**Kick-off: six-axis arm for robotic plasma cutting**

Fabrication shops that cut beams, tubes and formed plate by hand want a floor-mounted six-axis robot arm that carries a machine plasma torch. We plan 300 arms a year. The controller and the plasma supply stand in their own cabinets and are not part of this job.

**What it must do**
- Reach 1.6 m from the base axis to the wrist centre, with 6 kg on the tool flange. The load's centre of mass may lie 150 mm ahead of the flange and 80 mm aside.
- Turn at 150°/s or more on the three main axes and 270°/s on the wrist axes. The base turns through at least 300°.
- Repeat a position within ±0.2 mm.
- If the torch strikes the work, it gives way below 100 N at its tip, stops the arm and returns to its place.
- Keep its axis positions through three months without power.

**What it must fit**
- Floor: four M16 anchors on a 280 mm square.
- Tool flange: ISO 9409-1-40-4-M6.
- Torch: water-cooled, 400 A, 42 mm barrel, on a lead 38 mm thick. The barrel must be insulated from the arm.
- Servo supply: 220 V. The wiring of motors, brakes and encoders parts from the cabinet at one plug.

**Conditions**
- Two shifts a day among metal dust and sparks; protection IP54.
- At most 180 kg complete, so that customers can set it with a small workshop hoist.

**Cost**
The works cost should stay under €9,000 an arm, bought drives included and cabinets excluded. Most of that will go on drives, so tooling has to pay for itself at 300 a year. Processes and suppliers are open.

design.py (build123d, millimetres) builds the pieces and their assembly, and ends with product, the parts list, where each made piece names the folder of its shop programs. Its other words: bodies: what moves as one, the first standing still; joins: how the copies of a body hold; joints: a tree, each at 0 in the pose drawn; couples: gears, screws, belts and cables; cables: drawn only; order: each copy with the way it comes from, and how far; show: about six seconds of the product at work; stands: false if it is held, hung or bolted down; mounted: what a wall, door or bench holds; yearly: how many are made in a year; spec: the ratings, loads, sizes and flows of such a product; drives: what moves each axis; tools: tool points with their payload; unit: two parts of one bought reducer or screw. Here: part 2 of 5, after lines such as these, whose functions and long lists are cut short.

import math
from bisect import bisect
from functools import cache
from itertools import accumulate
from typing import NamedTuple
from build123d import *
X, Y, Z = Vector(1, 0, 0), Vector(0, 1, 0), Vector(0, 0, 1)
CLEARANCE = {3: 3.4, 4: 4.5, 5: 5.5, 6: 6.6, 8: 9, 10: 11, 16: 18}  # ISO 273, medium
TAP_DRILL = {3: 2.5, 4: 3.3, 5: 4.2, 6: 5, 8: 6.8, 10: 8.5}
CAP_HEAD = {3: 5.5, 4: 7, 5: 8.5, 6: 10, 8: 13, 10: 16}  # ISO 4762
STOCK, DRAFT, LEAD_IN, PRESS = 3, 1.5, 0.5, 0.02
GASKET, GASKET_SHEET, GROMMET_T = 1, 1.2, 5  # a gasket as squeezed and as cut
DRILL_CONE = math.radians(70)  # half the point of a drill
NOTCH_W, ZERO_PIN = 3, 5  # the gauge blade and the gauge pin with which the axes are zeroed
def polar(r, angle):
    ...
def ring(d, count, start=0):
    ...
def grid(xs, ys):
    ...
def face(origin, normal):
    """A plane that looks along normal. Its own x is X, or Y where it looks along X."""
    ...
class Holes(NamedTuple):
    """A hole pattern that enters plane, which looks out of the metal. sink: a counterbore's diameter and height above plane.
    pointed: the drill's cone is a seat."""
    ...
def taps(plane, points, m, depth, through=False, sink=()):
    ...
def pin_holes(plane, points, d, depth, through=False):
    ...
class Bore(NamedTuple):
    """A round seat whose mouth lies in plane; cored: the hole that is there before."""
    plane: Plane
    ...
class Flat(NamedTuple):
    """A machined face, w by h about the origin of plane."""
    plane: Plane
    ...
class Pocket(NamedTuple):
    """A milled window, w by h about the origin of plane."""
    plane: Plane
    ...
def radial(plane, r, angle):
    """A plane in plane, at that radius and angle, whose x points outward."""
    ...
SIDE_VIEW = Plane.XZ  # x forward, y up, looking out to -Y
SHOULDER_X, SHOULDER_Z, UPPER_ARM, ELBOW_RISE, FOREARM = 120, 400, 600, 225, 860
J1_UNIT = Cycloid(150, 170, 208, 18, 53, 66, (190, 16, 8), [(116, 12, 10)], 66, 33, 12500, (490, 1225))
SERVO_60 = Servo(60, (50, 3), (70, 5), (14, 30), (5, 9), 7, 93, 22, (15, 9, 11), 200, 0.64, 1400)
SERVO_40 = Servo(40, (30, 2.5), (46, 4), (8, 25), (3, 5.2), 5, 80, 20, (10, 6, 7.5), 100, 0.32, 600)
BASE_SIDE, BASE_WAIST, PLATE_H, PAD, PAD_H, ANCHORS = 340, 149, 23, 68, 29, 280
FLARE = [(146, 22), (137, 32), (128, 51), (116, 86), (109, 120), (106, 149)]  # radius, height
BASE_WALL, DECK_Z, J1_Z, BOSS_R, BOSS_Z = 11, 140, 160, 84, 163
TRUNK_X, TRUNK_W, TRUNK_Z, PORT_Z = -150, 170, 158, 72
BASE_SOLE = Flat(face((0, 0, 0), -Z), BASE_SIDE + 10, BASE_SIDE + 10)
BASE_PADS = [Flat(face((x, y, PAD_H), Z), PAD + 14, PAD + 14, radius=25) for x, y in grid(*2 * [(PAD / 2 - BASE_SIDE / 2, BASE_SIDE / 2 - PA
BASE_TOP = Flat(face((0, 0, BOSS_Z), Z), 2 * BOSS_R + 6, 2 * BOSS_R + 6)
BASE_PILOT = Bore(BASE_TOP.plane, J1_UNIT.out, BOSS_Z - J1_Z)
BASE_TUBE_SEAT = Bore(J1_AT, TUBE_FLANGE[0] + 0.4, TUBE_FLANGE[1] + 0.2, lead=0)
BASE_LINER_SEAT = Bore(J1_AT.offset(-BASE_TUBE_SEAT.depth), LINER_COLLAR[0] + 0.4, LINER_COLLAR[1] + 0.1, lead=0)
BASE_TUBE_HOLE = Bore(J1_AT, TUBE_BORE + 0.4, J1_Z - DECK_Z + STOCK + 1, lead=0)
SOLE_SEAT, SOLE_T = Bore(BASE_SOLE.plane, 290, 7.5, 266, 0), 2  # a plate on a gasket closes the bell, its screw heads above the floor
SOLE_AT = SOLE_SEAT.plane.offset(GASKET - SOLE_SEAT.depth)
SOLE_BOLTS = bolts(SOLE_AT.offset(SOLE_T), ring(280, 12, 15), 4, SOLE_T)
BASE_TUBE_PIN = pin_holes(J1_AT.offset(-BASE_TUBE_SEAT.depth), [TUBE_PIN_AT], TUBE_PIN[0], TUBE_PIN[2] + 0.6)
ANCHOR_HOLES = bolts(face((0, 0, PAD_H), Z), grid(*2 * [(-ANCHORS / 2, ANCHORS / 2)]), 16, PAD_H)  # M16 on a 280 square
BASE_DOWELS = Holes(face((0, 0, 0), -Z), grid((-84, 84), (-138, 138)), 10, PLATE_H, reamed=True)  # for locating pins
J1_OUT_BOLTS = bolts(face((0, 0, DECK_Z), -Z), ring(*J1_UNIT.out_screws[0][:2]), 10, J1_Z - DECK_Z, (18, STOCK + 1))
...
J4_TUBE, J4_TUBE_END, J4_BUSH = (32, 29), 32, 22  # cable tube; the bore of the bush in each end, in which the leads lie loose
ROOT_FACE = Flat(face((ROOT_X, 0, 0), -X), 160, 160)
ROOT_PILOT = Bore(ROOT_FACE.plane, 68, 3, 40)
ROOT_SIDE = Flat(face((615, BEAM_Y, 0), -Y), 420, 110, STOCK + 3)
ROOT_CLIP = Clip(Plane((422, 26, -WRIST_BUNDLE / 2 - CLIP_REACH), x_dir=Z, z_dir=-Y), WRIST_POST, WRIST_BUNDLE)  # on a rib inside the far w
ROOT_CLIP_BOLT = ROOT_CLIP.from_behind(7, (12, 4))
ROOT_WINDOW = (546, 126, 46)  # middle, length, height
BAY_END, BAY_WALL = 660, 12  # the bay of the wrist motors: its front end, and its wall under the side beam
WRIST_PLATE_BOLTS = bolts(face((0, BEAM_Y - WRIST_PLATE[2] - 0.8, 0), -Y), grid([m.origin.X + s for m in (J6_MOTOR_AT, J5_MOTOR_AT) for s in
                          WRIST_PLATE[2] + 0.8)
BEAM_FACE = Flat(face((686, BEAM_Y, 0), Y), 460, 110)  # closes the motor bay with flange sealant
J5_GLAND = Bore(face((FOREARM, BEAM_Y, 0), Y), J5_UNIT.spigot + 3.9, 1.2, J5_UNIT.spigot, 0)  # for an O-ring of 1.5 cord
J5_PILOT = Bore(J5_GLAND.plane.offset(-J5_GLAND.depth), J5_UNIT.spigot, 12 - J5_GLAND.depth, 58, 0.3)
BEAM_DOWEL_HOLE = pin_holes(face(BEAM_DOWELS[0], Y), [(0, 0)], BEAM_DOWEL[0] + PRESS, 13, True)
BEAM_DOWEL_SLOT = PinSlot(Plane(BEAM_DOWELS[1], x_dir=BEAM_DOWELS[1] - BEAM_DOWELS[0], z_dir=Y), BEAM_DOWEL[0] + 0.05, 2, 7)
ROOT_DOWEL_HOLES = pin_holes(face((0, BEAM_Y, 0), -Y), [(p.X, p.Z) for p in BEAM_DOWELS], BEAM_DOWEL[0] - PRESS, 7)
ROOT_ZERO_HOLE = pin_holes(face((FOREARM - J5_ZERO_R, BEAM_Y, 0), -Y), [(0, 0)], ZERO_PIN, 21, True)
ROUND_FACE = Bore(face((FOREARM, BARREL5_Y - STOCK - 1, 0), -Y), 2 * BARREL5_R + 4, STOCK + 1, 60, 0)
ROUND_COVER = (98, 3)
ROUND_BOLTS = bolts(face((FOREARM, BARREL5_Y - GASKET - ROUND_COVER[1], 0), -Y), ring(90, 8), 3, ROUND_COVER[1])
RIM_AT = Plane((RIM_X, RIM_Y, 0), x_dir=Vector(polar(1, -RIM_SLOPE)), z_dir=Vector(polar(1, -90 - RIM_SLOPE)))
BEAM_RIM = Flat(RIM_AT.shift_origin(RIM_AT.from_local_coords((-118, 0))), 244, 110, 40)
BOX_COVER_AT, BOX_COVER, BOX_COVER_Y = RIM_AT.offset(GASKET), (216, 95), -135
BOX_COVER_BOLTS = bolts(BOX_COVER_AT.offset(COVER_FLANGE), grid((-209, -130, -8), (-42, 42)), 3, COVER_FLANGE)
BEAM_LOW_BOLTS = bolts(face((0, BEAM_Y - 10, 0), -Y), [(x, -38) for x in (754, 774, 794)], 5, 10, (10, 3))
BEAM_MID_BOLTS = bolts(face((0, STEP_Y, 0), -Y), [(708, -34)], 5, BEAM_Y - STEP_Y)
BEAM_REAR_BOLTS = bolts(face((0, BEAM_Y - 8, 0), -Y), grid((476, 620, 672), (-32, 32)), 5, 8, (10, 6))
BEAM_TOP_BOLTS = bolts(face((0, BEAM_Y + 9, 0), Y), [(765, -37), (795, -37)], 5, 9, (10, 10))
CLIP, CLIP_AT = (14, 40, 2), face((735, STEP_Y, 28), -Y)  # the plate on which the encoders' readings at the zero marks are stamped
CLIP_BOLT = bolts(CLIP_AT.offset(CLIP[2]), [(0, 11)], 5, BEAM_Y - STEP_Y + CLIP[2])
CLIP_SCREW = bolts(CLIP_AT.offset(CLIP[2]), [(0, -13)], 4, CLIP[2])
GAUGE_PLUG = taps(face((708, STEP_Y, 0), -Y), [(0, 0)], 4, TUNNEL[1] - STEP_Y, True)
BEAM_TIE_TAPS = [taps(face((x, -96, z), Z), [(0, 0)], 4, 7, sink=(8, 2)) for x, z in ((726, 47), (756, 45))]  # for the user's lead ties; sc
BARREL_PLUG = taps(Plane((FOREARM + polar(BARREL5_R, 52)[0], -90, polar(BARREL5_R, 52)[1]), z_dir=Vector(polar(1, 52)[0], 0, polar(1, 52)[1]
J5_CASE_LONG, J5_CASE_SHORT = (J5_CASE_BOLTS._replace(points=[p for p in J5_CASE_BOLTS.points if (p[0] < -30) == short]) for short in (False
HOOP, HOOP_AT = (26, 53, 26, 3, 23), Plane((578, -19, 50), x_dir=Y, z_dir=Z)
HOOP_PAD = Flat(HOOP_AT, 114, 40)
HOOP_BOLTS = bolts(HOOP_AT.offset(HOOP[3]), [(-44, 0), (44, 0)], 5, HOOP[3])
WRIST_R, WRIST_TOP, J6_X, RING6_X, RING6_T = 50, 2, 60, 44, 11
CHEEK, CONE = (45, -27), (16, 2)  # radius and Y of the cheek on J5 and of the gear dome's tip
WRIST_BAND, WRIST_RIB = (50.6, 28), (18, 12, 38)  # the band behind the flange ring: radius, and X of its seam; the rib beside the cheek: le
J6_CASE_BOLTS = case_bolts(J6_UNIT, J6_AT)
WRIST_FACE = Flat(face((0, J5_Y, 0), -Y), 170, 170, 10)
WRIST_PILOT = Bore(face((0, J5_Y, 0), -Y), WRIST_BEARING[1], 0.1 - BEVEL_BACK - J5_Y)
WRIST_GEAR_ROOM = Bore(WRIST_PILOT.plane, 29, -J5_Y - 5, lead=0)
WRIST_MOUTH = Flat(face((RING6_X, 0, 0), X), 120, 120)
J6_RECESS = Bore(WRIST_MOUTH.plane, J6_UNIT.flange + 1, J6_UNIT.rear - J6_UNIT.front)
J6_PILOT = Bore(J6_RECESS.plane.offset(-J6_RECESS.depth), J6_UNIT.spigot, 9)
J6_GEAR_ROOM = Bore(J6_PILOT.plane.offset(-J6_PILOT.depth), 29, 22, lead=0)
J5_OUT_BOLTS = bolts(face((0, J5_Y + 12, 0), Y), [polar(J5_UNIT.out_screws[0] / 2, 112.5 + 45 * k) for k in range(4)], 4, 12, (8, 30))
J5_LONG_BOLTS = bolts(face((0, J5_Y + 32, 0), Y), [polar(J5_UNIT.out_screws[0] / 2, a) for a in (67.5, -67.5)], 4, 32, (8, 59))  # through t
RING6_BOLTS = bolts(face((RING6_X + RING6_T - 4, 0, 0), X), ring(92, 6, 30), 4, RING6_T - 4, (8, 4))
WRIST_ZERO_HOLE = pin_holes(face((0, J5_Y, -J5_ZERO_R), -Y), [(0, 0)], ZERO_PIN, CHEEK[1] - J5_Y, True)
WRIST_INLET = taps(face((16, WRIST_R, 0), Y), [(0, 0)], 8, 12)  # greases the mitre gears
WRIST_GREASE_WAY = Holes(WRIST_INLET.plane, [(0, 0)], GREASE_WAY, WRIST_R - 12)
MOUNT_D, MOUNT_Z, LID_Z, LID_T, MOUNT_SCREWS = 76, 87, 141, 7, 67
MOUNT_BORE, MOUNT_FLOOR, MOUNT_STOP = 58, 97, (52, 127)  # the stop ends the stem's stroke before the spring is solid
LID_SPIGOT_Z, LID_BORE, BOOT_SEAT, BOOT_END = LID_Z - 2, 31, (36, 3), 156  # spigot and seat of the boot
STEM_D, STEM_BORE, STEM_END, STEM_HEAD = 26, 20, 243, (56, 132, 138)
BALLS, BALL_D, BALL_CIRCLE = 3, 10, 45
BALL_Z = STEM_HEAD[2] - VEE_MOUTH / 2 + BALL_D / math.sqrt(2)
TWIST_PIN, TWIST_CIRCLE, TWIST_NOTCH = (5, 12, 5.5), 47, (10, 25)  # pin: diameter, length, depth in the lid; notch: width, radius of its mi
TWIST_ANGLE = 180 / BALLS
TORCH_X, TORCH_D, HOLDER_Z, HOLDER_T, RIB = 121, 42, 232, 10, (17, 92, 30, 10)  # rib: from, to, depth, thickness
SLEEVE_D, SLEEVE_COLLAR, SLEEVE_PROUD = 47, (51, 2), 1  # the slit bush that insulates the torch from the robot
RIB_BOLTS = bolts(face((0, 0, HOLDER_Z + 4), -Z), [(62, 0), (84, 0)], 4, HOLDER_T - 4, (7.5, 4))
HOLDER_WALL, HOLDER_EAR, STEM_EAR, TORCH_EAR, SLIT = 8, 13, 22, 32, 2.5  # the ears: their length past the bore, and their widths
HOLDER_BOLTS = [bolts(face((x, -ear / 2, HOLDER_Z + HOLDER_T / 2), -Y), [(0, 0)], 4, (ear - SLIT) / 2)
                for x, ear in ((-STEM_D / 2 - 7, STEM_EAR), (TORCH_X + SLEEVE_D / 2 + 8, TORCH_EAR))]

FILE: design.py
MOUNT_VENT = taps(Plane((*polar(MOUNT_D / 2, 220), 133), z_dir=Vector(polar(1, 220))), [(0, 0)], 3, (MOUNT_D - MOUNT_BORE) / 2, True)
BALL_SEATS = pin_holes(face((0, 0, LID_SPIGOT_Z), -Z), ring(BALL_CIRCLE, BALLS), BALL_D - PRESS,
                       BALL_Z - LID_SPIGOT_Z + BALL_D / 2 * math.tan(DRILL_CONE / 2))._replace(pointed=True)
TWIST_HOLES = pin_holes(BALL_SEATS.plane, ring(TWIST_CIRCLE, BALLS, TWIST_ANGLE), TWIST_PIN[0] - PRESS, TWIST_PIN[2] + 1)


# ================================================================ features
def turned(profile, plane=Plane.XY, mode=Mode.ADD):
    """Revolves (radius, z) points about the normal of plane."""
    section = Plane(plane.origin, x_dir=plane.x_dir, z_dir=-plane.y_dir)
    return revolve(Face(Wire.make_polygon([section.from_local_coords(p) for p in profile])), Axis(plane.origin, plane.z_dir), mode=mode)


def sleeve(bore, outside, z0, z1, plane=Plane.XY, mode=Mode.ADD):
    return turned([(bore / 2, z0), (outside / 2, z0), (outside / 2, z1), (bore / 2, z1)], plane, mode)


def drill(h, over=1):
    """Cuts a hole pattern; threads are plain, at their major diameter."""
    r, end = h.d / 2, h.depth + (0.5 if h.through else 0)
    top = [(0, h.sink[1] + over), (h.sink[0] / 2, h.sink[1] + over), (h.sink[0] / 2, 0), (r, 0)] if h.sink else [(0, over), (r, over)]
    if h.countersink:
        top = [(0, over), (h.countersink / 2 + over, over), (r, r - h.countersink / 2)]
    pilot = [(TAP_DRILL[h.d] / 2, -end), (TAP_DRILL[h.d] / 2, -h.drilled), (0, -h.drilled)] if h.drilled > end else [(0, -end - h.pointed * r / math.tan(DRILL_CONE))]
    tool = turned([*top, (r, -end), *pilot], mode=Mode.PRIVATE)
    add([seat * tool for seat in h.seats], mode=Mode.SUBTRACT)


def bore(b):
    r = b.d / 2
    mouth = [(0, 0.5), (r + b.lead + 0.5, 0.5), (r, -b.lead)] if b.lead else [(0, 0), (r, 0)]
    turned([*mouth, (r, -b.depth), (0, -b.depth)], b.plane, Mode.SUBTRACT)


def mill(f):
    extrude(oblong(f.w, f.h, f.radius, f.plane), f.stock, dir=f.plane.z_dir, mode=Mode.SUBTRACT)


def pocket(p):
    extrude(oblong(p.w, p.h, p.radius, p.plane), p.depth, dir=-p.plane.z_dir, mode=Mode.SUBTRACT)


def notch(n):
    extrude(long_hole(n.length, NOTCH_W, n.plane.offset(1)), n.depth + 1, dir=-n.plane.z_dir, mode=Mode.SUBTRACT)


def pin_slot(s):
    extrude(long_hole(s.length, s.d, s.plane, -s.length / 2), s.depth, dir=-s.plane.z_dir, mode=Mode.SUBTRACT)
    extrude(long_hole(s.length, s.d, s.plane.offset(-LEAD_IN), -s.length / 2), 2 * LEAD_IN, dir=s.plane.z_dir, taper=-45, mode=Mode.SUBTRACT)


def blend(shape, radius):
    """Adds a shape to a casting, with a fillet where the two meet."""
    add(shape)
    fillet(edges(Select.NEW), radius)


def outline(points, radius=0, plane=Plane.XY):
    """A polygon with round corners."""
    shape = Face(Wire.make_polygon(points))
    shape = shape if shape.normal_at().Z > 0 else Face(Wire.make_polygon(points[::-1]))
    return (shape.fillet_2d(radius, shape.vertices()) if radius else shape).moved(plane.location)


def oblong(w, h, radius=0, plane=Plane.XY, at=(0, 0)):
    return outline([(at[0] + i * w / 2, at[1] + j * h / 2) for i, j in ((-1, -1), (1, -1), (1, 1), (-1, 1))], radius, plane)


def long_hole(length, width, plane, at=0):
    """A slot along the x of plane, its end centres from at to at + length."""
    a, b, r = X * at, X * (at + length), Y * width / 2
    return Face(Wire([Edge.make_line(a - r, b - r), Edge.make_three_point_arc(b - r, b + X * r.Y, b + r), Edge.make_line(b + r, a + r),
                      Edge.make_three_point_arc(a + r, a - X * r.Y, a - r)])).moved(plane.location)


def disc(d, plane=Plane.XY, at=(0, 0)):
    return Face(Wire.make_circle(d / 2)).moved(plane.location * Pos(*at))


def drawn(shape, up, down=0, draft=DRAFT):
    """A face in the parting plane, extruded with draft along its normal and against it."""
    sides = [Solid.extrude_taper(f, f.normal_at() * h, draft) for f, h in ((shape, up), (-shape, down)) if h]
    return sides[0].fuse(sides[1]) if len(sides) > 1 else sides[0]


def between(low, high, along, pull, reach=200):
    """All that lies from low to high along an axis, its two ends drafted from the parting plane."""
    lean, plane = reach * math.tan(math.radians(1.2)), Plane((0, 0, 0), x_dir=along, z_dir=along.cross(pull))
    ends = outline([(low, 0), (low + lean, -reach), (high - lean, -reach), (high, 0), (high - lean, reach), (low + lean, reach)], plane=plane.offset(-1000))
    return Solid.extrude(ends, plane.z_dir * 2000)


def section(x, y0, y1, z0, z1, n):
    """The outline across X at x. n: 2 an ellipse, 6 nearly square. Both halves lean in from z = 0 by the draft."""
    y, half, edges = (y0 + y1) / 2, (y1 - y0) / 2, []
    for high in (z1, z0):
        lean = math.tan(math.radians(2)) * abs(high)
        turns = [k * math.pi / 400 for k in range(401)]
        rise = [abs(math.sin(t)) ** (2 / n) if 0 < k < 400 else 0 for k, t in enumerate(turns)]
        fine = [Vector(x, y + (half - lean * r) * math.copysign(abs(math.cos(t)) ** (2 / n), math.cos(t)), high * r) for t, r in zip(turns, rise)]
        run = [0, *accumulate((b - a).length for a, b in zip(fine, fine[1:]))]
        spots = [(bisect(run, s := run[-1] * k / 16) - 1, s) for k in range(1, 16)]
        points = [fine[0], *(fine[i] + (fine[i + 1] - fine[i]) * ((s - run[i]) / (run[i + 1] - run[i])) for i, s in spots), fine[-1]]
        ways = [Vector(0, -lean, way * high).normalized() * (run[-1] / 16) for way in (1, -1)]
        edges.append(Edge.make_spline(points, ways, parameters=list(range(17)), scale=False))
    return Wire(edges)


def row_at(rows, x):
    """The row at x, on curves that pass through the given rows and never overshoot them."""
    rates = [[(v - u) / (b[0] - a[0]) for u, v in zip(a, b)] for a, b in zip(rows, rows[1:])]
    slopes = [rates[0], *([2 * p * q / (p + q) if p * q > 0 else 0 for p, q in zip(a, b)] for a, b in zip(rates, rates[1:])), rates[-1]]
    k = min(max(bisect([r[0] for r in rows], x) - 1, 0), len(rows) - 2)
    h = rows[k + 1][0] - rows[k][0]
    t = (x - rows[k][0]) / h
    return [(1 + 2 * t) * (1 - t) ** 2 * a + t * (1 - t) ** 2 * h * p + t * t * (3 - 2 * t) * b + t * t * (t - 1) * h * q
            for a, b, p, q in zip(rows[k], rows[k + 1], slopes[k], slopes[k + 1])]


def body(rows, plane=Plane.XY, wall=0, span=None):
    """A smooth solid along the x of plane through rows (x, y0, y1, z0, z1, n); with wall, the room inside it over span."""
    first, last = span or (rows[0][0], rows[-1][0])
    count, sections = max(round((last - first) / 28), 5), []
    for k in range(count + 1):
        x = first + (last - first) * k / count
        r, ahead = row_at(rows, x), row_at(rows, x + 1)
        sides = [r[i] + wall * math.hypot(1, ahead[i] - r[i]) * (1 if i % 2 else -1) for i in range(1, 5)]
        sections.append(section(x, *sides, r[5]).moved(plane.location))
    return Solid.make_loft(sections)


ALONG_ARM = Plane((0, 0, 0), x_dir=Z, z_dir=X)
ALONG_NECK = Plane((0, 0, 0), x_dir=Vector(polar(1, NECK_ANGLE)[0], 0, polar(1, NECK_ANGLE)[1]), z_dir=-Y)


# ================================================================ castings: the outside, the room inside, then the machining
def flare(inset, z0, z1):
    """The base's bell, or with inset the hollow in it."""
    with BuildPart() as bell:
        with BuildSketch(Plane.XZ):
            with BuildLine():
                side = Spline([(r - inset, z) for r, z in FLARE[:-1]] + [(FLARE[-1][0] - inset, z1)])
                Polyline(side @ 1, (0, z1), (0, z0), (FLARE[0][0] - inset + 1, z0), side @ 0)
            make_face()
        revolve(axis=Axis.Z)
        fillet(bell.edges().filter_by(GeomType.CIRCLE).sort_by(Axis.Z)[-1], 5)
    return bell.part


@cache
def base_outside():
    foot = Plane.XY.offset(-STOCK)
    with BuildPart() as base:
        with BuildSketch(foot) as plate:
            Rectangle(BASE_SIDE - 16, BASE_SIDE - 16)
            with PolarLocations(BASE_WAIST + 400, 4):
                Circle(400, mode=Mode.SUBTRACT)
            chamfer(plate.vertices().sort_by_distance((0, 0, 0))[-4:], 30)
        add(drawn(plate.sketch.face(), PLATE_H + STOCK))
        for pad in BASE_PADS:
            x, y, _ = pad.plane.origin
            corner = oblong(PAD, PAD, at=(x, y))
            corner = corner.fillet_2d(32, [corner.vertices().sort_by_distance((0, 0, 0))[-1]])
            corner = corner.fillet_2d(9, [v for v in corner.vertices() if abs(abs(v.X - x) - abs(v.Y - y)) < 0.1])
            add(drawn(corner.moved(foot.location), PAD_H + 2 * STOCK))
        blend(flare(0, 5, FLARE[-1][1]), 8)
        blend(Solid.make_cone(BOSS_R + 1, BOSS_R, BOSS_Z + STOCK - DECK_Z, Plane.XY.offset(DECK_Z)), 3)
        add(drawn(oblong(90, TRUNK_W + 4, 8, foot, (TRUNK_X + 39, 0)), TRUNK_Z + STOCK, draft=1.1))
    return base.part


@cache
def base_room():
    with BuildPart() as room:
        add(flare(BASE_WALL, -5, DECK_Z - STOCK))
        with BuildSketch(Plane.XY.offset(-5), mode=Mode.PRIVATE) as trunk:  # it ends on the bell's rim, inside the seat of the sole plate
            with Locations((TRUNK_X + 39, 0)):
                Rectangle(80, 84)
            Circle(FLARE[0][0] - BASE_WALL + 0.5, mode=Mode.INTERSECT)
            fillet(trunk.vertices(), 10)
        add(drawn(trunk.sketch.face(), TRUNK_ROOF + 5, draft=1.6))
    return room.part


J1_BLOCK_TAPS, SOLE_TAPS = J1_BLOCK_BOLTS.taps(20), SOLE_BOLTS.taps(8.5, GASKET)
BASE_TAPS = {"connector box": BOX_BOLTS.taps(9, GASKET), "board": BOARD_BOLTS.taps(7, BOARD_POST), "earth": BASE_EARTH.taps(11)}


def make_base():
    with BuildPart() as base:
        add(base_outside())
        add(base_room(), mode=Mode.SUBTRACT)
        for flat in (BASE_SOLE, *BASE_PADS, BASE_TOP, TRUNK_FACE):
            mill(flat)
        pocket(J1_BLOCK_POCKET)
        notch(BASE_NOTCH)
        for seat in (BASE_PILOT, BASE_TUBE_SEAT, BASE_LINER_SEAT, BASE_TUBE_HOLE, TRUNK_PORT, SOLE_SEAT):
            bore(seat)
        for holes in (ANCHOR_HOLES, BASE_DOWELS, J1_OUT_BOLTS, J1_BLOCK_TAPS, SOLE_TAPS, *BASE_TAPS.values(), BASE_TUBE_PIN, J1_DRAIN, DRAIN_PLUG, DRAIN_WAY,
                      BASE_CLIP.taps):
            drill(holes)
    return base.part


@cache
def turret_outside():
    sole = TURRET_Z - STOCK - 2
    with BuildPart() as turret:
        for (r, top), edge in ((SKIRT, 3), (STEP, 2), (DRUM, 6)):
            tier = Solid.make_cylinder(r, 100, Plane.XY.offset(sole - 1)) & between(sole, top, Z, Y)
            tier = tier.solid()
            add(tier.fillet(edge, [e for e in tier.edges() if e.geom_type == GeomType.ELLIPSE and e.center().Z > top - 6]))
        rim = (Solid.make_cylinder(SKIRT[0] - 1, 100, Plane.XY.offset(sole)) & between(sole + 8, STEP[1] + 1, Z, Y)).solid()
        rim = rim.fillet(2, [e for e in rim.edges() if e.geom_type == GeomType.ELLIPSE and e.center().Z > STEP[1] - 6])
        add([rim & drawn(oblong(LOBE_W + 4, 400, 0, SIDE_VIEW.shift_origin((0, 0, sole))), 130, 130), rim & Solid.make_box(400, LOBE_W, 400, Plane((-200, -LOBE_W / 2, 0)))])
        with BuildSketch(SIDE_VIEW) as side:
            with Locations((SHOULDER_X, SHOULDER_Z)):
                Circle(RING_R)
            Polygon((60, sole), (152, sole), (152, 226), (196, 324), (40, 340), (50, 300), align=None)
            fillet([v for v in side.vertices() if 300 < v.Y < 345], 30)
        upright = drawn(side.sketch.face(), -RING_Y[0], RING_Y[1])
        blend(upright, 3)
        add(drawn(outline([(EYE_X - 17, 440), (EYE_X + 30, 475), (EYE_X + 17, EYE_Z + STOCK), (EYE_X - 17, EYE_Z + STOCK)], 3, SIDE_VIEW), 46, 3))
        add(drawn(outline([(MARK_X - 14, 502), (MARK_X + 12, 500), (MARK_X + 5, MARK_Z), (MARK_X - 5, MARK_Z)], 0, SIDE_VIEW), 54, 3))
        # J1 motor seat on its pedestal, and the two lugs
        x, y = J1_MOTOR_XY
        add(drawn(oblong(144, 29, 4, SIDE_VIEW, (x + 4, SEAT_Z - 9)), 40, y + 66, 1.1))
        add(drawn(oblong(84, 78, 14, SIDE_VIEW, (x, sole + 39)), 1, y + 38))
        add(drawn(oblong(22, 27, 3, SIDE_VIEW, (0, sole + 11.5)), 1, 176, 1.1))
        add(drawn(oblong(50, 26, 3, SIDE_VIEW, (5, sole + 14)), 140, 1, 1.1))
        # the seats of J2, cast under size
        mouth = J2_RECESS.plane
        turned([(0, 1), (93, 1), (92, STOCK - J2_RECESS.depth), (77, STOCK - J2_RECESS.depth), (76, -27), (51, -27), (50, RING_Y[0]), (0, RING_Y[0])], mouth,
               Mode.SUBTRACT)
        turned([(0, RING_Y[0]), (50, RING_Y[0]), (50.3, -61), (0, -61)], mouth, Mode.SUBTRACT)
    return turret.part


@cache
def turret_room():
    with BuildPart() as room:  # gear chamber
        r = TURRET_PILOT.cored / 2
        turned([(0, 200), (r, 200), (r, 229), (86, 233), (86, CEILING_Z - 4), (82, CEILING_Z), (22, CEILING_Z), (22, 310), (0, 310)])
        sleeve(0, J1_MOTOR_SEAT.cored, GEAR_Z - 7, 310, face((*J1_MOTOR_XY, 0), Z))
    return room.part


TURRET_TAPS = {"J1 case": J1_CASE_BOLTS.taps(16), "stop pin": J1_PIN_BOLT.taps(14), "J1 motor": J1_MOTOR_BOLTS.taps(15),
               "J2 case": J2_CASE_BOLTS.taps(14), "stop block": J2_BLOCK_BOLTS.taps(19.5), "J2 motor": J2_MOTOR_BOLTS.taps(10)}


def make_turret():
    with BuildPart() as turret:
        add(turret_outside())
        add(turret_room(), mode=Mode.SUBTRACT)
        for flat in (TURRET_SOLE, TURRET_SEAT, MARK_CUT):
            mill(flat)
        pocket(J2_BLOCK_POCKET)
        for seat in (TURRET_PILOT, TURRET_BEARING_SEAT, TURRET_SEAL_SEAT, TURRET_TUBE_HOLE, J1_GLAND, J1_MOTOR_SEAT, J2_RECESS, J2_PILOT,
                     J2_MOTOR_RECESS, J2_GLAND, J2_MOTOR_SEAT, J1_PIN_SEAT):
            bore(seat)
        for holes in (*TURRET_TAPS.values(), EYE_TAP, *TURRET_PLUGS, J2_GREASE_WAY, J2_ZERO_HOLE, TURRET_CLIP.taps):
            drill(holes)
    return turret.part


def hub(r, y0, y1, z, edge):
    """A boss of the upper arm about Y, its faces drafted along X."""
    boss = (Solid.make_cylinder(r, 120, face((0, -200, z), Y)) & between(y0, y1, Y, X)).solid()
    return boss.fillet(edge, [e for e in boss.edges() if e.geom_type == GeomType.ELLIPSE and e.center().Y < y0 + 4])


def j3_stop_seat():
    """The boss under the J3 stop block, solid as deep as its threads and its dowel go."""
    return drawn(oblong(27, 40, 3, Plane.YZ, (J3_Y - 8.5, J3_BLOCK_AT.origin.Z + 7)), J3_BLOCK_FRONT + 2, J3_BLOCK[0] - J3_BLOCK_FRONT + 2)

@cache
def upper_arm_outside():
    front = Plane.YZ
    with BuildPart() as arm:
        add(body(ARM_ROWS, ALONG_ARM))
        blend(hub(LOW_HUB[0], LOW_HUB[1], J2_Y + 2 + STOCK + 1, 0, 3), 12)
        add(hub(TOP_HUB[0], TOP_HUB[1], J3_Y, UPPER_ARM, 3))
        blend(hub(TOP_FLANGE[0], TOP_FLANGE[1] - 1, J3_Y + 2 + STOCK + 1, UPPER_ARM, 3), 5)
        # stop lug, seats of the J3 stop and the J2 back stop, zero tab, seat of the lead clamp, ribs behind the flange
        w, z0, z1, reach = ARM_LUG
        add(drawn(outline([(-125, z0), (reach, z0), (reach, z1), (-125, z1)], 4, front), w, w).split(ARM_LUG_FACE, Keep.BOTTOM))
        add(j3_stop_seat())
        y0, y1, z0, z1, reach = ARM_EAR
        add(drawn(outline([(y0, z0), (y1, z0), (y1, z1), (y0, z1)], 4, front), 1, reach))
        tip, half = ARM_TAB
        tab = outline([(TOP_FLANGE[0] - 10, -half), (tip, -4), (tip, 4), (TOP_FLANGE[0] - 10, half)], 2, SIDE_VIEW.offset(100)).moved(Pos(0, 0, UPPER_ARM + J3_ZERO_AT[1]))
        add(Solid.extrude(tab, -Y * 40) & between(TOP_FLANGE[1] - 1, J3_Y + 2 + STOCK + 1, Y, X))
        blend(drawn(oblong(34, 28, 3, front, (CLAMP_Y + 13, CLAMP_Z)), 38, 38), 5)
        for z in (-27, 27):
            add(drawn(outline([(-120, UPPER_ARM + z - 6), (-120, UPPER_ARM + z + 6), (-146, UPPER_ARM + z + 4), (-146, UPPER_ARM + z - 4)], 0, front), 68, 68, 1.1))
    return arm.part


def arm_recesses():
    return [turned([(0, 2), (d / 2 - 5, 2), (d / 2 - 1, 6), (d / 2 + 1, 90), (0, 90)], face((0, floor, z), -Y), Mode.PRIVATE)
            for d, floor, z in ((LOW_RECESS, LOW_FLOOR, 0), (TOP_RECESS, TOP_FLOOR, UPPER_ARM))]


@cache
def upper_arm_room():
    with BuildPart() as room:  # the harness runs from one recess to the other
        add(body(ARM_ROWS, ALONG_ARM, ARM_WALL, (45, UPPER_ARM - 38)))
        sleeve(0, LOW_RECESS + 16, -30, 4, face((0, LOW_FLOOR, 0), -Y), Mode.SUBTRACT)
        sleeve(0, TOP_RECESS + 16, -30, 4, face((0, TOP_FLOOR, UPPER_ARM), -Y), Mode.SUBTRACT)
        extrude(oblong(27, 34, 3, Plane.YZ, (J3_Y - 8.5, J3_BLOCK_AT.origin.Z)), 60, both=True, mode=Mode.SUBTRACT)  # behind the J3 stop
        add(arm_recesses())
    return room.part


ARM_TAPS = {"lead clamp": CLAMP_BOLTS.taps(9), "stop block": J3_BLOCK_BOLTS.taps(14), "earth": ARM_EARTH.taps(11)._replace(sink=ARM_EARTH.sink),
            "back stop": BACK_STOP_BOLTS.taps(23, through=True), "lower clip": ARM_CLIPS[0].taps, "upper clip": ARM_CLIPS[1].taps}


def make_upper_arm():
    with BuildPart() as arm:
        add(upper_arm_outside())
        add(upper_arm_room(), mode=Mode.SUBTRACT)
        mill(CLAMP_PAD)
        pocket(BACK_STOP_POCKET)
        for seat in (ARM_LOW_FACE, ARM_LOW_PILOT, ARM_TOP_FACE, ARM_TOP_PILOT):
            bore(seat)
        for holes in (*J2_OUT_BOLTS, *J3_OUT_BOLTS, *ARM_TAPS.values(), *ARM_OUTLETS, *ARM_ZERO_HOLES, ARM_DOWEL_HOLE):
            drill(holes)
    return arm.part


def side_box(inset, y):
    """An outline inside the elbow's side box."""
    return Face(outline(SIDE_BOX, 20).outer_wire().offset_2d(-inset)).moved(SIDE_VIEW.offset(-y).location)


@cache
def elbow_outside():
    head = face((0, 0, ELBOW_RISE), X)
    with BuildPart() as elbow:
        y0, y1 = BARREL_Y[0] - STOCK, BARREL_Y[1] + STOCK
        turned([(0, y0), (BARREL_R - 0.5, y0), (BARREL_R + 1.5, 0), (BARREL_R - 1, y1), (0, y1)], face((0, 0, 0), Y))
        blend(body(NECK_SECTIONS, ALONG_NECK), 8)
        nose = turned([(0, 40), (HEAD_R, 40), (HEAD_R, 190), (NOSE_R, 206), (NOSE_R, 240), (0, 240)], head, Mode.PRIVATE)
        blend(nose & between(REAR_X - STOCK - 1, NOSE_X + STOCK + 2, X, Y), 5)
        box = outline(SIDE_BOX)
        for r, corners in ((6, SIDE_BOX[:1]), (20, SIDE_BOX[1:])):  # the tight corner carries the rear gasket
            box = box.fillet_2d(r, [box.vertices().sort_by_distance(Vector(p))[0] for p in corners])
        add(drawn(box.moved(SIDE_VIEW.location), -SIDE_Y + STOCK, draft=1.1))
        # J3 stop lugs, J4 zero lug
        (root, reach, width, height), (foot, spread) = ELBOW_LUG, LUG_BUTTRESS
        for angle, pad in zip((J3_STOP, J3_BACK), J3_PADS_AT):
            plane = SIDE_VIEW.rotated((0, 90 - angle, 0))
            across = lambda by: pad.from_local_coords((0, 0, PAD_CRUSHED - 1.9 + by)).X  # the draft sets the face back by 1.9 at the pad
            add(drawn(oblong(reach - root, width, 4, plane, ((root + reach) / 2, across(width / 2))), height))
        add(drawn(outline([(foot, across(4)), (reach - 6, across(4)), (reach - 6, across(width - 1)), (foot, across(spread))], 4, plane), -BARREL_Y[0] - 1))
        blend(drawn(oblong(18, 28, 3, SIDE_VIEW, (NOSE_X - 8, ELBOW_RISE)), NOSE_R + 6), 3)
    return elbow.part


@cache
def elbow_room():
    with BuildPart() as room:  # J3 motor chamber, neck, J4 chamber and side box
        turned([(0, -90), (J3_PILOT.cored / 2, -90), (J3_PILOT.cored / 2, -54), (31, -54), (31, J3_MOTOR_Y + STOCK), (CHAMBER_R - 4, J3_MOTOR_Y + STOCK),
                (BARREL_R - 5, J3_MOTOR_Y + 16), (BARREL_R - 4.5, 0), (BARREL_R - 7, BARREL_Y[1] - 22), (CHAMBER_R, BARREL_Y[1] - 12), (CHAMBER_R, 112), (0, 112)],
               face((0, 0, 0), Y))
        neck = body(NECK_SECTIONS, ALONG_NECK, ELBOW_WALL, (12, 232))
        keep = [sleeve(0, 2 * BARREL_R + 6, -100, J3_MOTOR_Y + 9, face((0, 0, 0), Y), Mode.PRIVATE),
                sleeve(0, 2 * NOSE_R - 4, 174, 260, face((0, 0, ELBOW_RISE), X), Mode.PRIVATE),
                turned([(0, -15), (8, -15), (9, 5), (0, 5)], J3_ZERO_HOLE.plane, Mode.PRIVATE)]
        add(neck.cut(*keep))
        turned([(0, REAR_X + 11), (HEAD_R - 11, REAR_X + 11), (HEAD_R - 7, REAR_X + 15), (HEAD_R - 7, 176), (J4_PILOT.cored / 2, 182), (J4_PILOT.cored / 2, 240),
                (0, 240)], face((0, 0, ELBOW_RISE), X))
        box = Solid.extrude(side_box(9, -35), Y * (SIDE_Y + SIDE_RIM + 35))
        add(box.cut(Solid.make_box(30, 200, 200, Plane((REAR_X - 20, -200, 100)))))
        add(Solid.extrude(side_box(SIDE_RIM + 5, -100), Y * (SIDE_Y + 90)))
        sleeve(0, GUARD_BOSS[0], -5, GUARD_BOSS[1], J4_BEARING_SEAT.plane, Mode.SUBTRACT)
    return room.part


ELBOW_TAPS = {"J3 case": J3_CASE_BOLTS.taps(15), "J3 motor": J3_MOTOR_BOLTS.taps(9.5), "J4 case": J4_CASE_BOLTS.taps(13),
              "motor plate": J4_PLATE_BOLTS.taps(12, through=True),
              "connector": SOCKET_BOLTS.taps(13, through=True), "wrist plug": WRIST_PLUG_BOLTS.taps(12, through=True), "motor cap": CAP_BOLTS.taps(8, GASKET),
              "side cover": SIDE_BOLTS.taps(7, GASKET), "rear cover": REAR_BOLTS.taps(7, GASKET),
              "belt guard": GUARD_BOLTS.taps(12, GUARD_POST, True)}


def make_elbow_housing():
    with BuildPart() as elbow:
        add(elbow_outside())
        add(elbow_room(), mode=Mode.SUBTRACT)
        for flat in (CAP_FACE, NOSE_FACE, REAR_FACE, SIDE_FACE):
            mill(flat)
        for seat in (J3_FACE, J3_PILOT, J3_MOTOR_FACE, J3_GLAND, J3_MOTOR_SEAT, J4_RECESS, J4_PILOT, GUARD_SEAT, J4_BEARING_SEAT, J4_TUBE_HOLE, SOCKET_PAD,
                     SOCKET_HOLE):
            bore(seat)
        for window in (*J4_WINDOWS, REAR_PORT):
            pocket(window)
        for holes in (*ELBOW_TAPS.values(), J3_INLET, J3_GREASE_WAY, J3_ZERO_HOLE):
            drill(holes)
        notch(J4_NOTCH)
    return elbow.part


@cache
def forearm_root_outside():
    with BuildPart() as root:
        with BuildSketch():
            with BuildLine():
                dome = Spline([(x, r) for r, x in DOME])
                Polyline(dome @ 1, (DOME[-1][1] + 10, 0), (ROOT_X - 10, 0), (ROOT_X - 10, DOME[0][0]), dome @ 0)
            make_face()
        revolve(axis=Axis.X)
        add(between(ROOT_X - STOCK - 1, 900, X, Z), mode=Mode.INTERSECT)
        limb = body(ROOT_ROWS).cut(Solid.make_box(700, 130, 200, Plane((200, BEAM_Y - 130, -100))).cut(between(BEAM_Y - STOCK - 1, 200, Y, Z)))
        blend(limb.cut(Solid.make_box(40, 200, 200, Plane((ROOT_ROWS[-1][0] - 20, -150, -100))).cut(between(0, ROOT_ROWS[-1][0] - 0.5, X, Z))), 20)
        add(drawn(outline([(x, -r) for x, r in ROOT_RIB]), 6, 6, 4))
        crest = turned(SLANT_RIB, face((0, 0, 0), X), Mode.PRIVATE)
        for side in (-1, 1):
            add(drawn(oblong(110, 13, at=(314, side * SLANT_RIB_Y)), 60, 60, 2) & crest)
        blend(drawn(oblong(30, 102, 6, Plane.XY.offset(1), (HOOP_AT.origin.X, HOOP_AT.origin.Y + 1)), HOOP_AT.origin.Z + 1), 5)
    return root.part


@cache
def forearm_root_room():
    with BuildPart() as room:  # cable way and the bay of the wrist motors
        for wall, span in ((FORE_WALL, (268, 606)), (FORE_WALL + 3, (596, BAY_END))):
            add(body(ROOT_ROWS, wall=wall, span=span).cut(Solid.make_box(400, 200, 200, Plane((380, BEAM_Y + BAY_WALL - 200, -100)))))
        turned([(0, 225), (ROOT_PILOT.cored / 2, 225), (ROOT_PILOT.cored / 2, 252), (32, 272), (0, 272)], face((0, 0, 0), X))
        x, length, height = ROOT_WINDOW
        extrude(oblong(length, height, 4, SIDE_VIEW.offset(45), (x, 0)), 40)
        extrude(oblong(40, 16, 4, ROOT_CLIP.plane, (-12, 0)), -12, mode=Mode.SUBTRACT)
    return room.part


def make_forearm_root():
    with BuildPart() as root:
        add(forearm_root_outside())
        add(forearm_root_room(), mode=Mode.SUBTRACT)
        for flat in (ROOT_FACE, ROOT_SIDE, HOOP_PAD):
            mill(flat)
        bore(ROOT_PILOT)
        middle, d, length = SCALLOP
        for y, z in ring(2 * middle, 6, 30):
            sleeve(0, d, 0, length, face((ROOT_SEAT_X, y, z), X), Mode.SUBTRACT)
        for holes in (ROOT_BOLTS, BEAM_TOP_BOLTS, HOOP_TAPS, *ROOT_SIDE_TAPS.values(), ROOT_DOWEL_HOLES, ROOT_ZERO_HOLE, ROOT_CLIP_BOLT):
            drill(holes)
    return root.part


HOOP_TAPS = HOOP_BOLTS.taps(8.5)
BEAM_AT_BAY, BEAM_PAST_BAY = (BEAM_REAR_BOLTS._replace(points=[p for p in BEAM_REAR_BOLTS.points if (p[0] > BAY_END) == past]) for past in (False, True))
ROOT_SIDE_TAPS = {"motor plates": WRIST_PLATE_BOLTS.taps(BAY_WALL, through=True), "beam, at the bay": BEAM_AT_BAY.taps(BAY_WALL, through=True),
                  "beam, past the bay": BEAM_PAST_BAY.taps(9), "beam, middle": BEAM_MID_BOLTS.taps(9), "zero plate": CLIP_BOLT.taps(17, through=True),
                  "beam flange": BEAM_LOW_BOLTS.taps(17, through=True)}


@cache
def side_beam_outside():
    back, rise = SIDE_VIEW.offset(-BEAM_Y - STOCK), BEAM_Y - STEP_Y + STOCK
    with BuildPart() as beam:
        add(drawn(oblong(STEP_X - BEAM_X, BEAM_H + 1, 8, back, ((STEP_X + BEAM_X) / 2, 0)), rise))
        add(drawn(oblong(RIM_X + 2 - BEAM_X - 150, BEAM_H + 0.6, 8, back, ((RIM_X + 2 + BEAM_X + 150) / 2, 0)), BEAM_Y - RIM_Y + 2 * STOCK))  # under the seat's high end
        add(Solid.extrude(oblong(BEAM_RIM.w, BEAM_RIM.h, 0, BEAM_RIM.plane.offset(STOCK)), RIM_AT.z_dir * 50), mode=Mode.SUBTRACT)
        add(drawn(oblong(FOREARM - 730, BEAM_H - 2, 0, back, ((FOREARM + 730) / 2, 0)), 10 + STOCK + 2))
        with BuildSketch(back):
            Polygon((STEP_X - 3, -32), (FOREARM, -32), (FOREARM, 49), (STEP_X - 3, 46), align=None)
        raised = extrude(amount=BEAM_Y - BARREL5_Y + STOCK - 0.5, taper=DRAFT, mode=Mode.PRIVATE)
        add(raised.chamfer(4, None, raised.edges().group_by(Axis.Y)[0].sort_by(Axis.X)[1:3]))
        height = BEAM_Y - BARREL5_Y + 2 * STOCK
        turned([(0, 0), (BARREL5_R + 0.5, 0), (BARREL5_R - 0.6, height), (0, height)], face((FOREARM, BEAM_Y + STOCK, 0), -Y))
    return beam.part


@cache
def side_beam_room():
    floor, roof, half = TUNNEL
    with BuildPart() as room:  # motor bay, belt tunnel and pulley chamber
        extrude(oblong(114, 76, 3, SIDE_VIEW.offset(60), (550, 0)), 60)
        extrude(oblong(96, 76, 3, SIDE_VIEW.offset(-BEAM_Y + 10), (640, 0)), 40)
        extrude(oblong(floor - roof, 2 * half, 2, face((600, (floor + roof) / 2, 0), X)), FOREARM - 600)
        turned([(0, 60), (J5_PILOT.cored / 2, 60), (J5_PILOT.cored / 2, -floor - 0.5), (38, -floor - 0.5), (38, 125), (0, 125)], face((FOREARM, 0, 0), -Y))
    return room.part


BOX_COVER_TAPS = BOX_COVER_BOLTS.taps(7, GASKET)
BEAM_TAPS = {"J5 case": J5_CASE_LONG.taps(10), "J5 case at the tunnel": J5_CASE_SHORT.taps(BEAM_Y - TUNNEL[0], through=True), "root screws": BEAM_TOP_BOLTS.taps(13)}
BEAM_HOLES = {"flange screws": BEAM_LOW_BOLTS, "middle screw": BEAM_MID_BOLTS, "rear screws": BEAM_REAR_BOLTS,
              "zero plate screw": CLIP_BOLT._replace(plane=CLIP_AT, depth=BEAM_Y - STEP_Y),
              "zero plate": CLIP_SCREW.taps(GAUGE_PLUG.depth, through=True), "gauge hole": GAUGE_PLUG, "round cover": ROUND_BOLTS.taps(5.5, GASKET)}


def make_side_beam():
    with BuildPart() as beam:
        add(side_beam_outside())
        add(side_beam_room(), mode=Mode.SUBTRACT)
        mill(BEAM_FACE)
        mill(BEAM_RIM)
        for seat in (ROUND_FACE, J5_GLAND, J5_PILOT):
            bore(seat)
        for holes in (*BEAM_TAPS.values(), *BEAM_HOLES.values(), BEAM_DOWEL_HOLE, BOX_COVER_TAPS, BARREL_PLUG, *BEAM_TIE_TAPS):
            drill(holes)
        pin_slot(BEAM_DOWEL_SLOT)
    return beam.part


@cache
def wrist_casting():
    with BuildPart() as wrist:
        turned([(0, J5_Y - STOCK - 4), (CHEEK[0], J5_Y - STOCK - 4), CHEEK, CONE, (0, CONE[1] + 3)], face((0, 0, 0), Y))
        add(Solid.make_cylinder(WRIST_R, 70, face((-10, 0, 0), X)) & between(WRIST_TOP, RING6_X + STOCK + 1, X, Z))
        add(Solid.make_cylinder(WRIST_BAND[0], 70, face((-10, 0, 0), X)) & between(WRIST_BAND[1], RING6_X + STOCK + 1.5, X, Z))
        length, width, height = WRIST_RIB
        rib = drawn(oblong(length, width, at=(WRIST_BAND[1] + length / 2 - 1, J5_Y + width / 2 + 1)), height)
        add(rib.fillet(4, rib.edges().group_by(Axis.Z)[-1].filter_by(Axis.X)))
        add(drawn(outline([(-10, J5_Y - 6), (RING6_X - 4, J5_Y - 6), (RING6_X - 4, CHEEK[1]), (-10, CHEEK[1])], 2), 1, 62))
        add(between(J5_Y - STOCK - 1, 100, Y, Z), mode=Mode.INTERSECT)
    return wrist.part


WRIST_TAPS = {"J6 case": J6_CASE_BOLTS.taps(8), "flange ring": RING6_BOLTS.taps(10.5)}


def make_wrist_body():
    with BuildPart() as wrist:
        add(wrist_casting())
        mill(WRIST_FACE)
        mill(WRIST_MOUTH)
        for seat in (WRIST_PILOT, WRIST_GEAR_ROOM, J6_RECESS, J6_PILOT, J6_GEAR_ROOM):
            bore(seat)
        for holes in (J5_OUT_BOLTS, J5_LONG_BOLTS, *WRIST_TAPS.values(), WRIST_ZERO_HOLE, WRIST_INLET, WRIST_GREASE_WAY):
            drill(holes)
    return wrist.part


# ================================================================ covers; each stands on z = 0
def inset(shape, by):
    return Face(shape.outer_wire().offset_2d(-by))


def octagon(r, radius, z=0, shift=0):
    return outline([(x, y + shift) for x, y in ring(2 * r, 8, 22.5)], radius, Plane.XY.offset(z))


def side_cover_rims():
    rim = inset(outline(SIDE_BOX, 20), 3.5)
    return rim, inset(rim, SIDE_LEDGE + 2).moved(Pos(0, 0, SIDE_COVER_H)), SIDE_BOLTS.within(SIDE_COVER_AT)


def motor_cap_rims():
    return octagon(CAP_R, 36), octagon(CAP_TOP[0], 20, CAP_H, CAP_TOP[1]), CAP_BOLTS.within(CAP_AT)


def rear_cover_rims():
    """Deepest where the wrist leads turn round."""
    y0, y1, top, bottom, depth, slope = REAR_COVER
    rim = outline([(y0, top), (y1, top), (y1, bottom), (y0, bottom)], 10)
    roof = oblong(y1 - y0 - 14, bottom - top - 5, 10, Plane(Pos((y0 + y1) / 2 + 5, (top + bottom) / 2, depth) * Rot(0, -slope, 0)))
    return rim, roof, REAR_BOLTS.within(REAR_COVER_AT)


def box_cover_rims():
    length, height = BOX_COVER
    front = Plane(BOX_COVER_AT.location.inverse() * face((RIM_X - 9, BOX_COVER_Y, 0), -Y).location)
    return oblong(length, height, 9, at=(-length / 2 - 1, 0)), oblong(length - 10, height - 4, 10, front, (5 - length / 2, 0)), BOX_COVER_BOLTS.within(BOX_COVER_AT)


def notches(rim, screws):
    """At each screw, a notch that opens toward the nearest edge."""
    r = CAP_HEAD[screws.screw] / 2 + 1.2
    notch = Face(Wire([Edge.make_three_point_arc((0, r), (-r, 0), (0, -r)), *Wire.make_polygon([(0, -r), (20, -r - 3), (20, r + 3), (0, r)], close=False).edges()]))
    return [notch.moved(Plane((*p, 0), x_dir=rim.outer_wire().closest_points(Vector(p))[0] - Vector(p), z_dir=Z).location) for p in screws.points]


def cover_outside(rim, top, screws, ledge=0):
    """From rim to top, with stock under the rim. ledge: the width of a flat flange round it."""
    with BuildPart() as cover:
        shell = Solid.make_loft([(inset(rim, ledge) if ledge else rim).outer_wire(), top.outer_wire()], True)
        add(shell.fillet(4, shell.faces().sort_by_distance(top.center())[0].edges()))
        if ledge:
            add(drawn(inset(rim, -0.1).moved(Pos(0, 0, 1 - COVER_STOCK)), COVER_STOCK - 1 + COVER_FLANGE, 1))
        else:
            extrude(rim, -COVER_STOCK)
        add([Solid.extrude_taper(n.moved(Pos(0, 0, COVER_FLANGE)), Z * (top.bounding_box().max.Z + 2), -DRAFT) for n in notches(rim, screws)], mode=Mode.SUBTRACT)
    return cover.part


def cover_room(rim, top, screws, ledge=0):
    """The hollow, which leaves a boss round each notch."""
    roof = inset(top, COVER_WALL - 0.4).moved(Pos(top.normal_at() * -COVER_WALL))
    with BuildPart() as room:
        hollow = Solid.make_loft([inset(rim, ledge + COVER_WALL).outer_wire(), roof.outer_wire()], True)
        add(hollow.fillet(2, hollow.faces().sort_by_distance(roof.center())[0].edges()))
        extrude(inset(rim, ledge + COVER_WALL), -COVER_STOCK)
        add([Solid.extrude_taper(inset(n, -3.5).moved(Pos(0, 0, -5)), Z * (top.bounding_box().max.Z + 7), -DRAFT) for n in notches(rim, screws)], mode=Mode.SUBTRACT)
    return room.part


COVER_FACE = Flat(face((0, 0, 0), -Z), 600, 600)


def cover(rims, ledge=0):
    with BuildPart() as shell:
        add(cover_outside(*rims, ledge))
        add(cover_room(*rims, ledge), mode=Mode.SUBTRACT)
        mill(COVER_FACE)
        drill(rims[2])
    return shell.part


def make_side_cover():
    return cover(side_cover_rims(), SIDE_LEDGE)


def make_motor_cap():
    return cover(motor_cap_rims())


def make_rear_cover():
    return cover(rear_cover_rims())


def make_box_cover():
    return cover(box_cover_rims())


GASKET_AT = Plane.XY.offset(-(GASKET + GASKET_SHEET) / 2)


def gasket(rim, screws, width=5):
    """A flat gasket under rim, as thick as it is cut."""
    with BuildPart() as sheet:
        with BuildSketch(GASKET_AT):
            add(inset(rim, width))
            with Locations(screws.points):
                Circle(screws.d / 2 + 3.5, mode=Mode.SUBTRACT)
        opening = extrude(amount=GASKET_SHEET, mode=Mode.PRIVATE)
        extrude(rim.moved(GASKET_AT.location), GASKET_SHEET, dir=Z)
        add(opening, mode=Mode.SUBTRACT)
        drill(Holes(GASKET_AT.offset(GASKET_SHEET), screws.points, screws.d, GASKET_SHEET))
    return sheet.part

def grommet(bore, holes):
    with BuildPart() as plug:
        with BuildSketch():
            Circle(bore / 2 + 0.5)
            for x, y, d in holes:
                with Locations((x, y)):
                    Circle(d / 2, mode=Mode.SUBTRACT)
        extrude(amount=GROMMET_T)
    return plug.part


def make_j1_grommet():
    return grommet(TURRET_TUBE_HOLE.d, [(x, y, d - 0.4) for x, y, d in J1_CORES])


def make_j4_grommet():
    return grommet(J4_TUBE[1], [(0, 0, J4_BUSH)])


def make_side_gasket():
    return gasket(*side_cover_rims()[::2])


def make_cap_gasket():
    return gasket(*motor_cap_rims()[::2])


def make_rear_gasket():
    return gasket(*rear_cover_rims()[::2], COVER_WALL)


def make_box_gasket():
    return gasket(*box_cover_rims()[::2])


def make_round_gasket():
    return gasket(disc(ROUND_COVER[0]), ROUND_BOLTS, 10)


def make_sole_gasket():
    return gasket(disc(SOLE_SEAT.d - 1), SOLE_BOLTS, 12)


def make_connector_gasket():
    with BuildPart() as sheet:
        with BuildSketch(GASKET_AT):
            RectangleRounded(BOX_W + 2 * BOX_EAR - 4, BOX_H + 2, 3)
            RectangleRounded(BOX_W - 8, BOX_H - 10, 3, mode=Mode.SUBTRACT)
            with Locations(BOX_BOLTS.points):
                Circle(BOX_BOLTS.d / 2, mode=Mode.SUBTRACT)
        extrude(amount=GASKET_SHEET)
    return sheet.part


def make_round_cover():
    with BuildPart() as lid:
        extrude(disc(ROUND_COVER[0]), ROUND_COVER[1])
        drill(ROUND_BOLTS._replace(plane=Plane.XY.offset(ROUND_COVER[1])))
    return lid.part


# ================================================================ sheet metal
def strip(points, radii, thickness, width, plane):
    """A bent strip: its centre line in plane, bent to the inner radii, and its width across plane."""
    path = Wire.make_polygon(points, close=False)
    for point, r in zip(points[1:-1], radii):
        path = path.fillet_2d(r + thickness / 2, [path.vertices().sort_by_distance(Vector(point))[0]])
    start = Plane(points[0], x_dir=Z, z_dir=Vector(points[1]) - Vector(points[0]))
    return Solid.sweep(Face.make_rect(width, thickness, start), path).moved(plane.location)


def saddle(r, centre, width, t, foot, screws):
    """An arch on two feet, which stand on z = 0."""
    with BuildPart() as arch:
        with BuildSketch(Plane.XZ) as side:
            for grow, mode in ((t, Mode.ADD), (0, Mode.SUBTRACT)):
                with Locations((0, centre)):
                    Circle(r + grow, mode=mode)
                Rectangle(2 * (r + grow), centre, align=(Align.CENTER, Align.MIN), mode=mode)
                if grow:
                    Rectangle(2 * (r + t + foot), t, align=(Align.CENTER, Align.MIN))
            Rectangle(200, 50, align=(Align.CENTER, Align.MAX), mode=Mode.SUBTRACT)
            fillet([v for v in side.vertices() if abs(abs(v.X) - r - t) < 0.01 and abs(v.Y - t) < 0.01], t)
            fillet([v for v in side.vertices() if abs(abs(v.X) - r) < 0.01 and abs(v.Y) < 0.01], 2 * t)
        extrude(amount=width / 2, both=True)
        drill(screws._replace(plane=Plane.XY.offset(t)))
    return arch.part


def make_lead_clamp():
    return saddle(*CLAMP, CLAMP_BOLTS)


def make_lead_hoop():
    return saddle(*HOOP, HOOP_BOLTS)


CELL_HOLE = Holes(CELL_AT, [(0, 0)], HOLDER_THREAD + 0.5, BOX_T).within(BOX_AT)


def make_connector_box():
    """A channel with two ears; its ends are welded on all round."""
    t, w, top, ear = BOX_T, (BOX_W - BOX_T) / 2, BOX_D - BOX_T / 2, BOX_W / 2 + BOX_EAR
    with BuildPart() as box:
        add(strip([(-ear, t / 2), (-w, t / 2), (-w, top), (w, top), (w, t / 2), (ear, t / 2)], [t] * 4, t, BOX_H - 2 * t, Plane.XZ))
        pocket(Pocket(Plane(BOX_AT.location.inverse() * PLUG_AT.location), *PLUG_HOLE, 3, t + 1))
        drill(CELL_HOLE)
        drill(BOX_BOLTS.within(BOX_AT))
        drill(PLUG_BOLTS.within(BOX_AT)._replace(d=CLINCH_HOLE, depth=4 + t))  # for M4 clinch nuts
    return box.part


def make_box_end():
    with BuildPart() as plate:
        with BuildSketch() as shape:
            Rectangle(BOX_W + 2 * BOX_END_LAND, BOX_D + BOX_END_LAND, align=(Align.CENTER, Align.MIN))
            fillet(shape.vertices().group_by(Axis.Y)[-1], 2 * BOX_T + BOX_END_LAND)
        extrude(amount=BOX_T)
    return plate.part


def make_sole_plate():
    with BuildPart() as plate:
        extrude(disc(SOLE_SEAT.d - 1), SOLE_T)
        drill(SOLE_BOLTS.within(SOLE_AT))
    return plate.part


def motor_taps(servo, t):
    return taps(Plane.XY.offset(t), ring(servo.screws[0], 4, 45), servo.screws[1], t, True)


def motor_plate(shape, t, servo, slots, along):
    with BuildPart() as plate:
        extrude(shape, t)
        with BuildSketch():
            Circle(servo.spigot[0] / 2 + 0.15)
            with Locations(slots):
                SlotCenterToCenter(2 * SLOT_PLAY, CLEARANCE[4], rotation=along)
        extrude(amount=t, mode=Mode.SUBTRACT)
        drill(motor_taps(servo, t))
    return plate.part


def make_j4_motor_plate():  # its two outer slots run out at the edge
    with BuildPart() as plate:
        add(motor_plate(outline(J4_PLATE_OUTLINE, 4), J4_PLATE_T, SERVO_60, J4_PLATE_BOLTS.points, 0))
        with BuildSketch():
            with Locations([(J4_PLATE_END, y) for x, y in J4_PLATE_BOLTS.points if x < 0]):
                SlotCenterToCenter(4 * SLOT_PLAY, CLEARANCE[4])
        extrude(amount=J4_PLATE_T, mode=Mode.SUBTRACT)
    return plate.part


def make_wrist_motor_plate():
    return motor_plate(oblong(*WRIST_PLATE[:2], 4), WRIST_PLATE[2], SERVO_40, grid((-12, 12), (-30, 30)), 0)


def make_screw_ring():
    with BuildPart() as washer:
        with BuildSketch() as shape:
            Circle(J1_UNIT.flange / 2)
            with PolarLocations(ZERO_R - 6, 1, ZERO_ANGLE):
                RectangleRounded(23, ZERO_BLOCK[1] + 4, 3)
            Circle(J1_UNIT.body / 2 + 0.5, mode=Mode.SUBTRACT)
        extrude(amount=SCREW_RING_T)
        notch(ZERO_NOTCH._replace(plane=radial(Plane.XY.offset(SCREW_RING_T), ZERO_R + ZERO_NOTCH.plane.origin.X, ZERO_ANGLE)))
        for holes in (J1_CASE_BOLTS, ZERO_BOLTS):
            drill(holes.within(SCREW_RING_AT))
    return washer.part


def make_zero_plate():
    with BuildPart() as plate:
        extrude(oblong(*CLIP[:2], 3), CLIP[2])
        for holes in (CLIP_BOLT, CLIP_SCREW):
            drill(holes.within(CLIP_AT))
    return plate.part


def make_belt_guard():
    t, (height, corner), x = GUARD_T, GUARD_FLANGE, GUARD_CLIP.plane.origin.Y - GUARD_T / 2
    with BuildPart() as plate:
        add(strip([(GUARD_SIDE, t / 2), (x, t / 2), (x, height)], [t], t, GUARD_BOTTOM - GUARD_TOP, Plane.XZ.offset(-(GUARD_TOP + GUARD_BOTTOM) / 2)))
        upper, lower = plate.edges().filter_by(Axis.X).group_by(Axis.Z)[-1].sort_by(Axis.Y)
        chamfer(upper, corner)
        fillet([plate.edges().sort_by_distance(lower.center())[0], *plate.edges().filter_by(Axis.Z).group_by(Axis.X)[-1]], GUARD_R)
        sleeve(0, GUARD_HOLE, 0, t, mode=Mode.SUBTRACT)
        for holes in (GUARD_BOLTS, GUARD_CLIP_BOLT):
            drill(holes.within(GUARD_AT))
    return plate.part


def make_holder_rib():
    x0, x1, depth, t = RIB
    with BuildPart() as rib:  # lies flat; its y points along the torch
        extrude(outline([(x0, 0), (x1, 0), (x1, depth), (x1 - 10, depth), (x0, 3)], 1), t)
        drill(RIB_TAPS)
    return rib.part


RIB_AT = Plane((0, RIB[3] / 2, HOLDER_Z + HOLDER_T), x_dir=X, z_dir=-Y)
RIB_TAPS = RIB_BOLTS.taps(7).within(RIB_AT)


def make_board():
    with BuildPart() as board:
        extrude(oblong(*BOARD[:2], BOARD_R), BOARD[2])
        drill(BOARD_BOLTS.within(BOARD_AT)._replace(d=BOARD_HOLE))
    return board.part


# ================================================================ milled pieces
def block(size, patterns):
    with BuildPart() as piece:
        extrude(oblong(*size[:2], 2), size[2])
        for holes in patterns:
            drill(holes)
    return piece.part


def make_j1_stop_block():
    (w, upright, height), (length, foot) = J1_BLOCK, J1_FOOT
    with BuildPart() as piece:
        extrude(oblong(w, length, 2), foot)
        extrude(oblong(w, upright), height)
        drill(J1_BLOCK_BOLTS.within(J1_BLOCK_AT))
    return piece.part


def make_zero_block():
    with BuildPart() as piece:
        add(block(ZERO_BLOCK, [ZERO_BOLTS.taps(8).within(ZERO_BLOCK_AT)]))
        notch(ZERO_NOTCH)
    return piece.part


def make_stop_pad():
    return block(J2_PAD, [J2_PAD_BOLTS[0].within(J2_PADS_AT[0])])


def make_j2_back_stop():
    return block(BACK_STOP, [BACK_STOP_BOLTS.within(BACK_STOP_AT)])


J2_PAD_TAPS = [holes.taps(7.5).within(J2_BLOCK_AT) for holes in J2_PAD_BOLTS]


def make_j2_stop_block():
    w, h, t = J2_BLOCK
    return block((w, t, h), [J2_BLOCK_BOLTS.within(J2_BLOCK_AT), *J2_PAD_TAPS])


J3_PAD_TAPS = [holes.taps(7.5).within(J3_BLOCK_AT) for holes in J3_PAD_BOLTS]
J3_DOWEL_HOLE = ARM_DOWEL_HOLE._replace(plane=face((0, 0, 0), -Z), d=J3_DOWEL[0] + PRESS)


def make_j3_stop_block():
    length, height, reach = J3_BLOCK
    with BuildPart() as piece:
        extrude(oblong(length, height, 2), J3_FOOT)
        extrude(oblong(J3_HEAD, height), reach)
        drill(J3_BLOCK_BOLTS.within(J3_BLOCK_AT))
        for holes in (*J3_PAD_TAPS, J3_DOWEL_HOLE):
            drill(holes)
    return piece.part


def make_j3_stop_pad():
    return block(J3_PAD, [J3_PAD_BOLTS[0].within(J3_PADS_AT[0])])


def holder_side():
    """Laid out round the stem and round the torch's sleeve; each ear hangs on a neck of 5.5 or more."""
    a, b, past = STEM_D / 2, SLEEVE_D / 2, HOLDER_EAR
    stem, torch = STEM_EAR / 2, TORCH_EAR / 2
    return [(-a - past, stem), (-a - 2, stem), (-a / 2, a + HOLDER_WALL), (TORCH_X + b / 2, b + HOLDER_WALL), (TORCH_X + b + 2, torch), (TORCH_X + b + past, torch)]


def holder_outline():
    side = holder_side()
    shape = outline([(x, -y) for x, y in side] + side[::-1])
    for k, r in enumerate((1, 6, 14)):  # the corners of the ears, their necks, and the shoulders
        shape = shape.fillet_2d(r, [v for v in shape.vertices() if min(abs(v.X - x) for x, _ in (side[k], side[-1 - k])) < 0.01])
    return shape


HOLDER_BORES = [Bore(face((x, 0, HOLDER_Z), -Z), d, HOLDER_T + 1, lead=0.3) for x, d in ((0, STEM_D), (TORCH_X, SLEEVE_D))]
HOLDER_TAPS = [holes.taps(holes.depth, SLIT, True) for holes in HOLDER_BOLTS]


def make_torch_holder():
    with BuildPart() as holder:
        extrude(holder_outline().moved(Pos(0, 0, HOLDER_Z)), HOLDER_T)
        for seat in HOLDER_BORES:
            bore(seat)
        for x in (-STEM_D, TORCH_X + SLEEVE_D / 2 + 5):
            extrude(oblong(30, SLIT, 0, Plane.XY.offset(HOLDER_Z), (x, 0)), HOLDER_T, mode=Mode.SUBTRACT)
        for holes in (RIB_BOLTS, *HOLDER_BOLTS, *HOLDER_TAPS):
            drill(holes)
    return holder.part


# ================================================================ turned pieces; a profile is (radius, z) points, the outside first
def chamfered(points, size=LEAD_IN):
    """A profile with its outer corners broken."""
    out = []
    for a, b, c in zip(points[-1:] + points[:-1], points, points[1:] + points[:1]):
        u, v = Vector(b) - Vector(a), Vector(c) - Vector(b)
        s = min(size, u.length / 2.5, v.length / 2.5)
        convex = u.cross(v).Z > 0.9 * u.length * v.length and b[0] > 0
        out += [tuple(Vector(b) - u.normalized() * s)[:2], tuple(Vector(b) + v.normalized() * s)[:2]] if convex else [b]
    return out
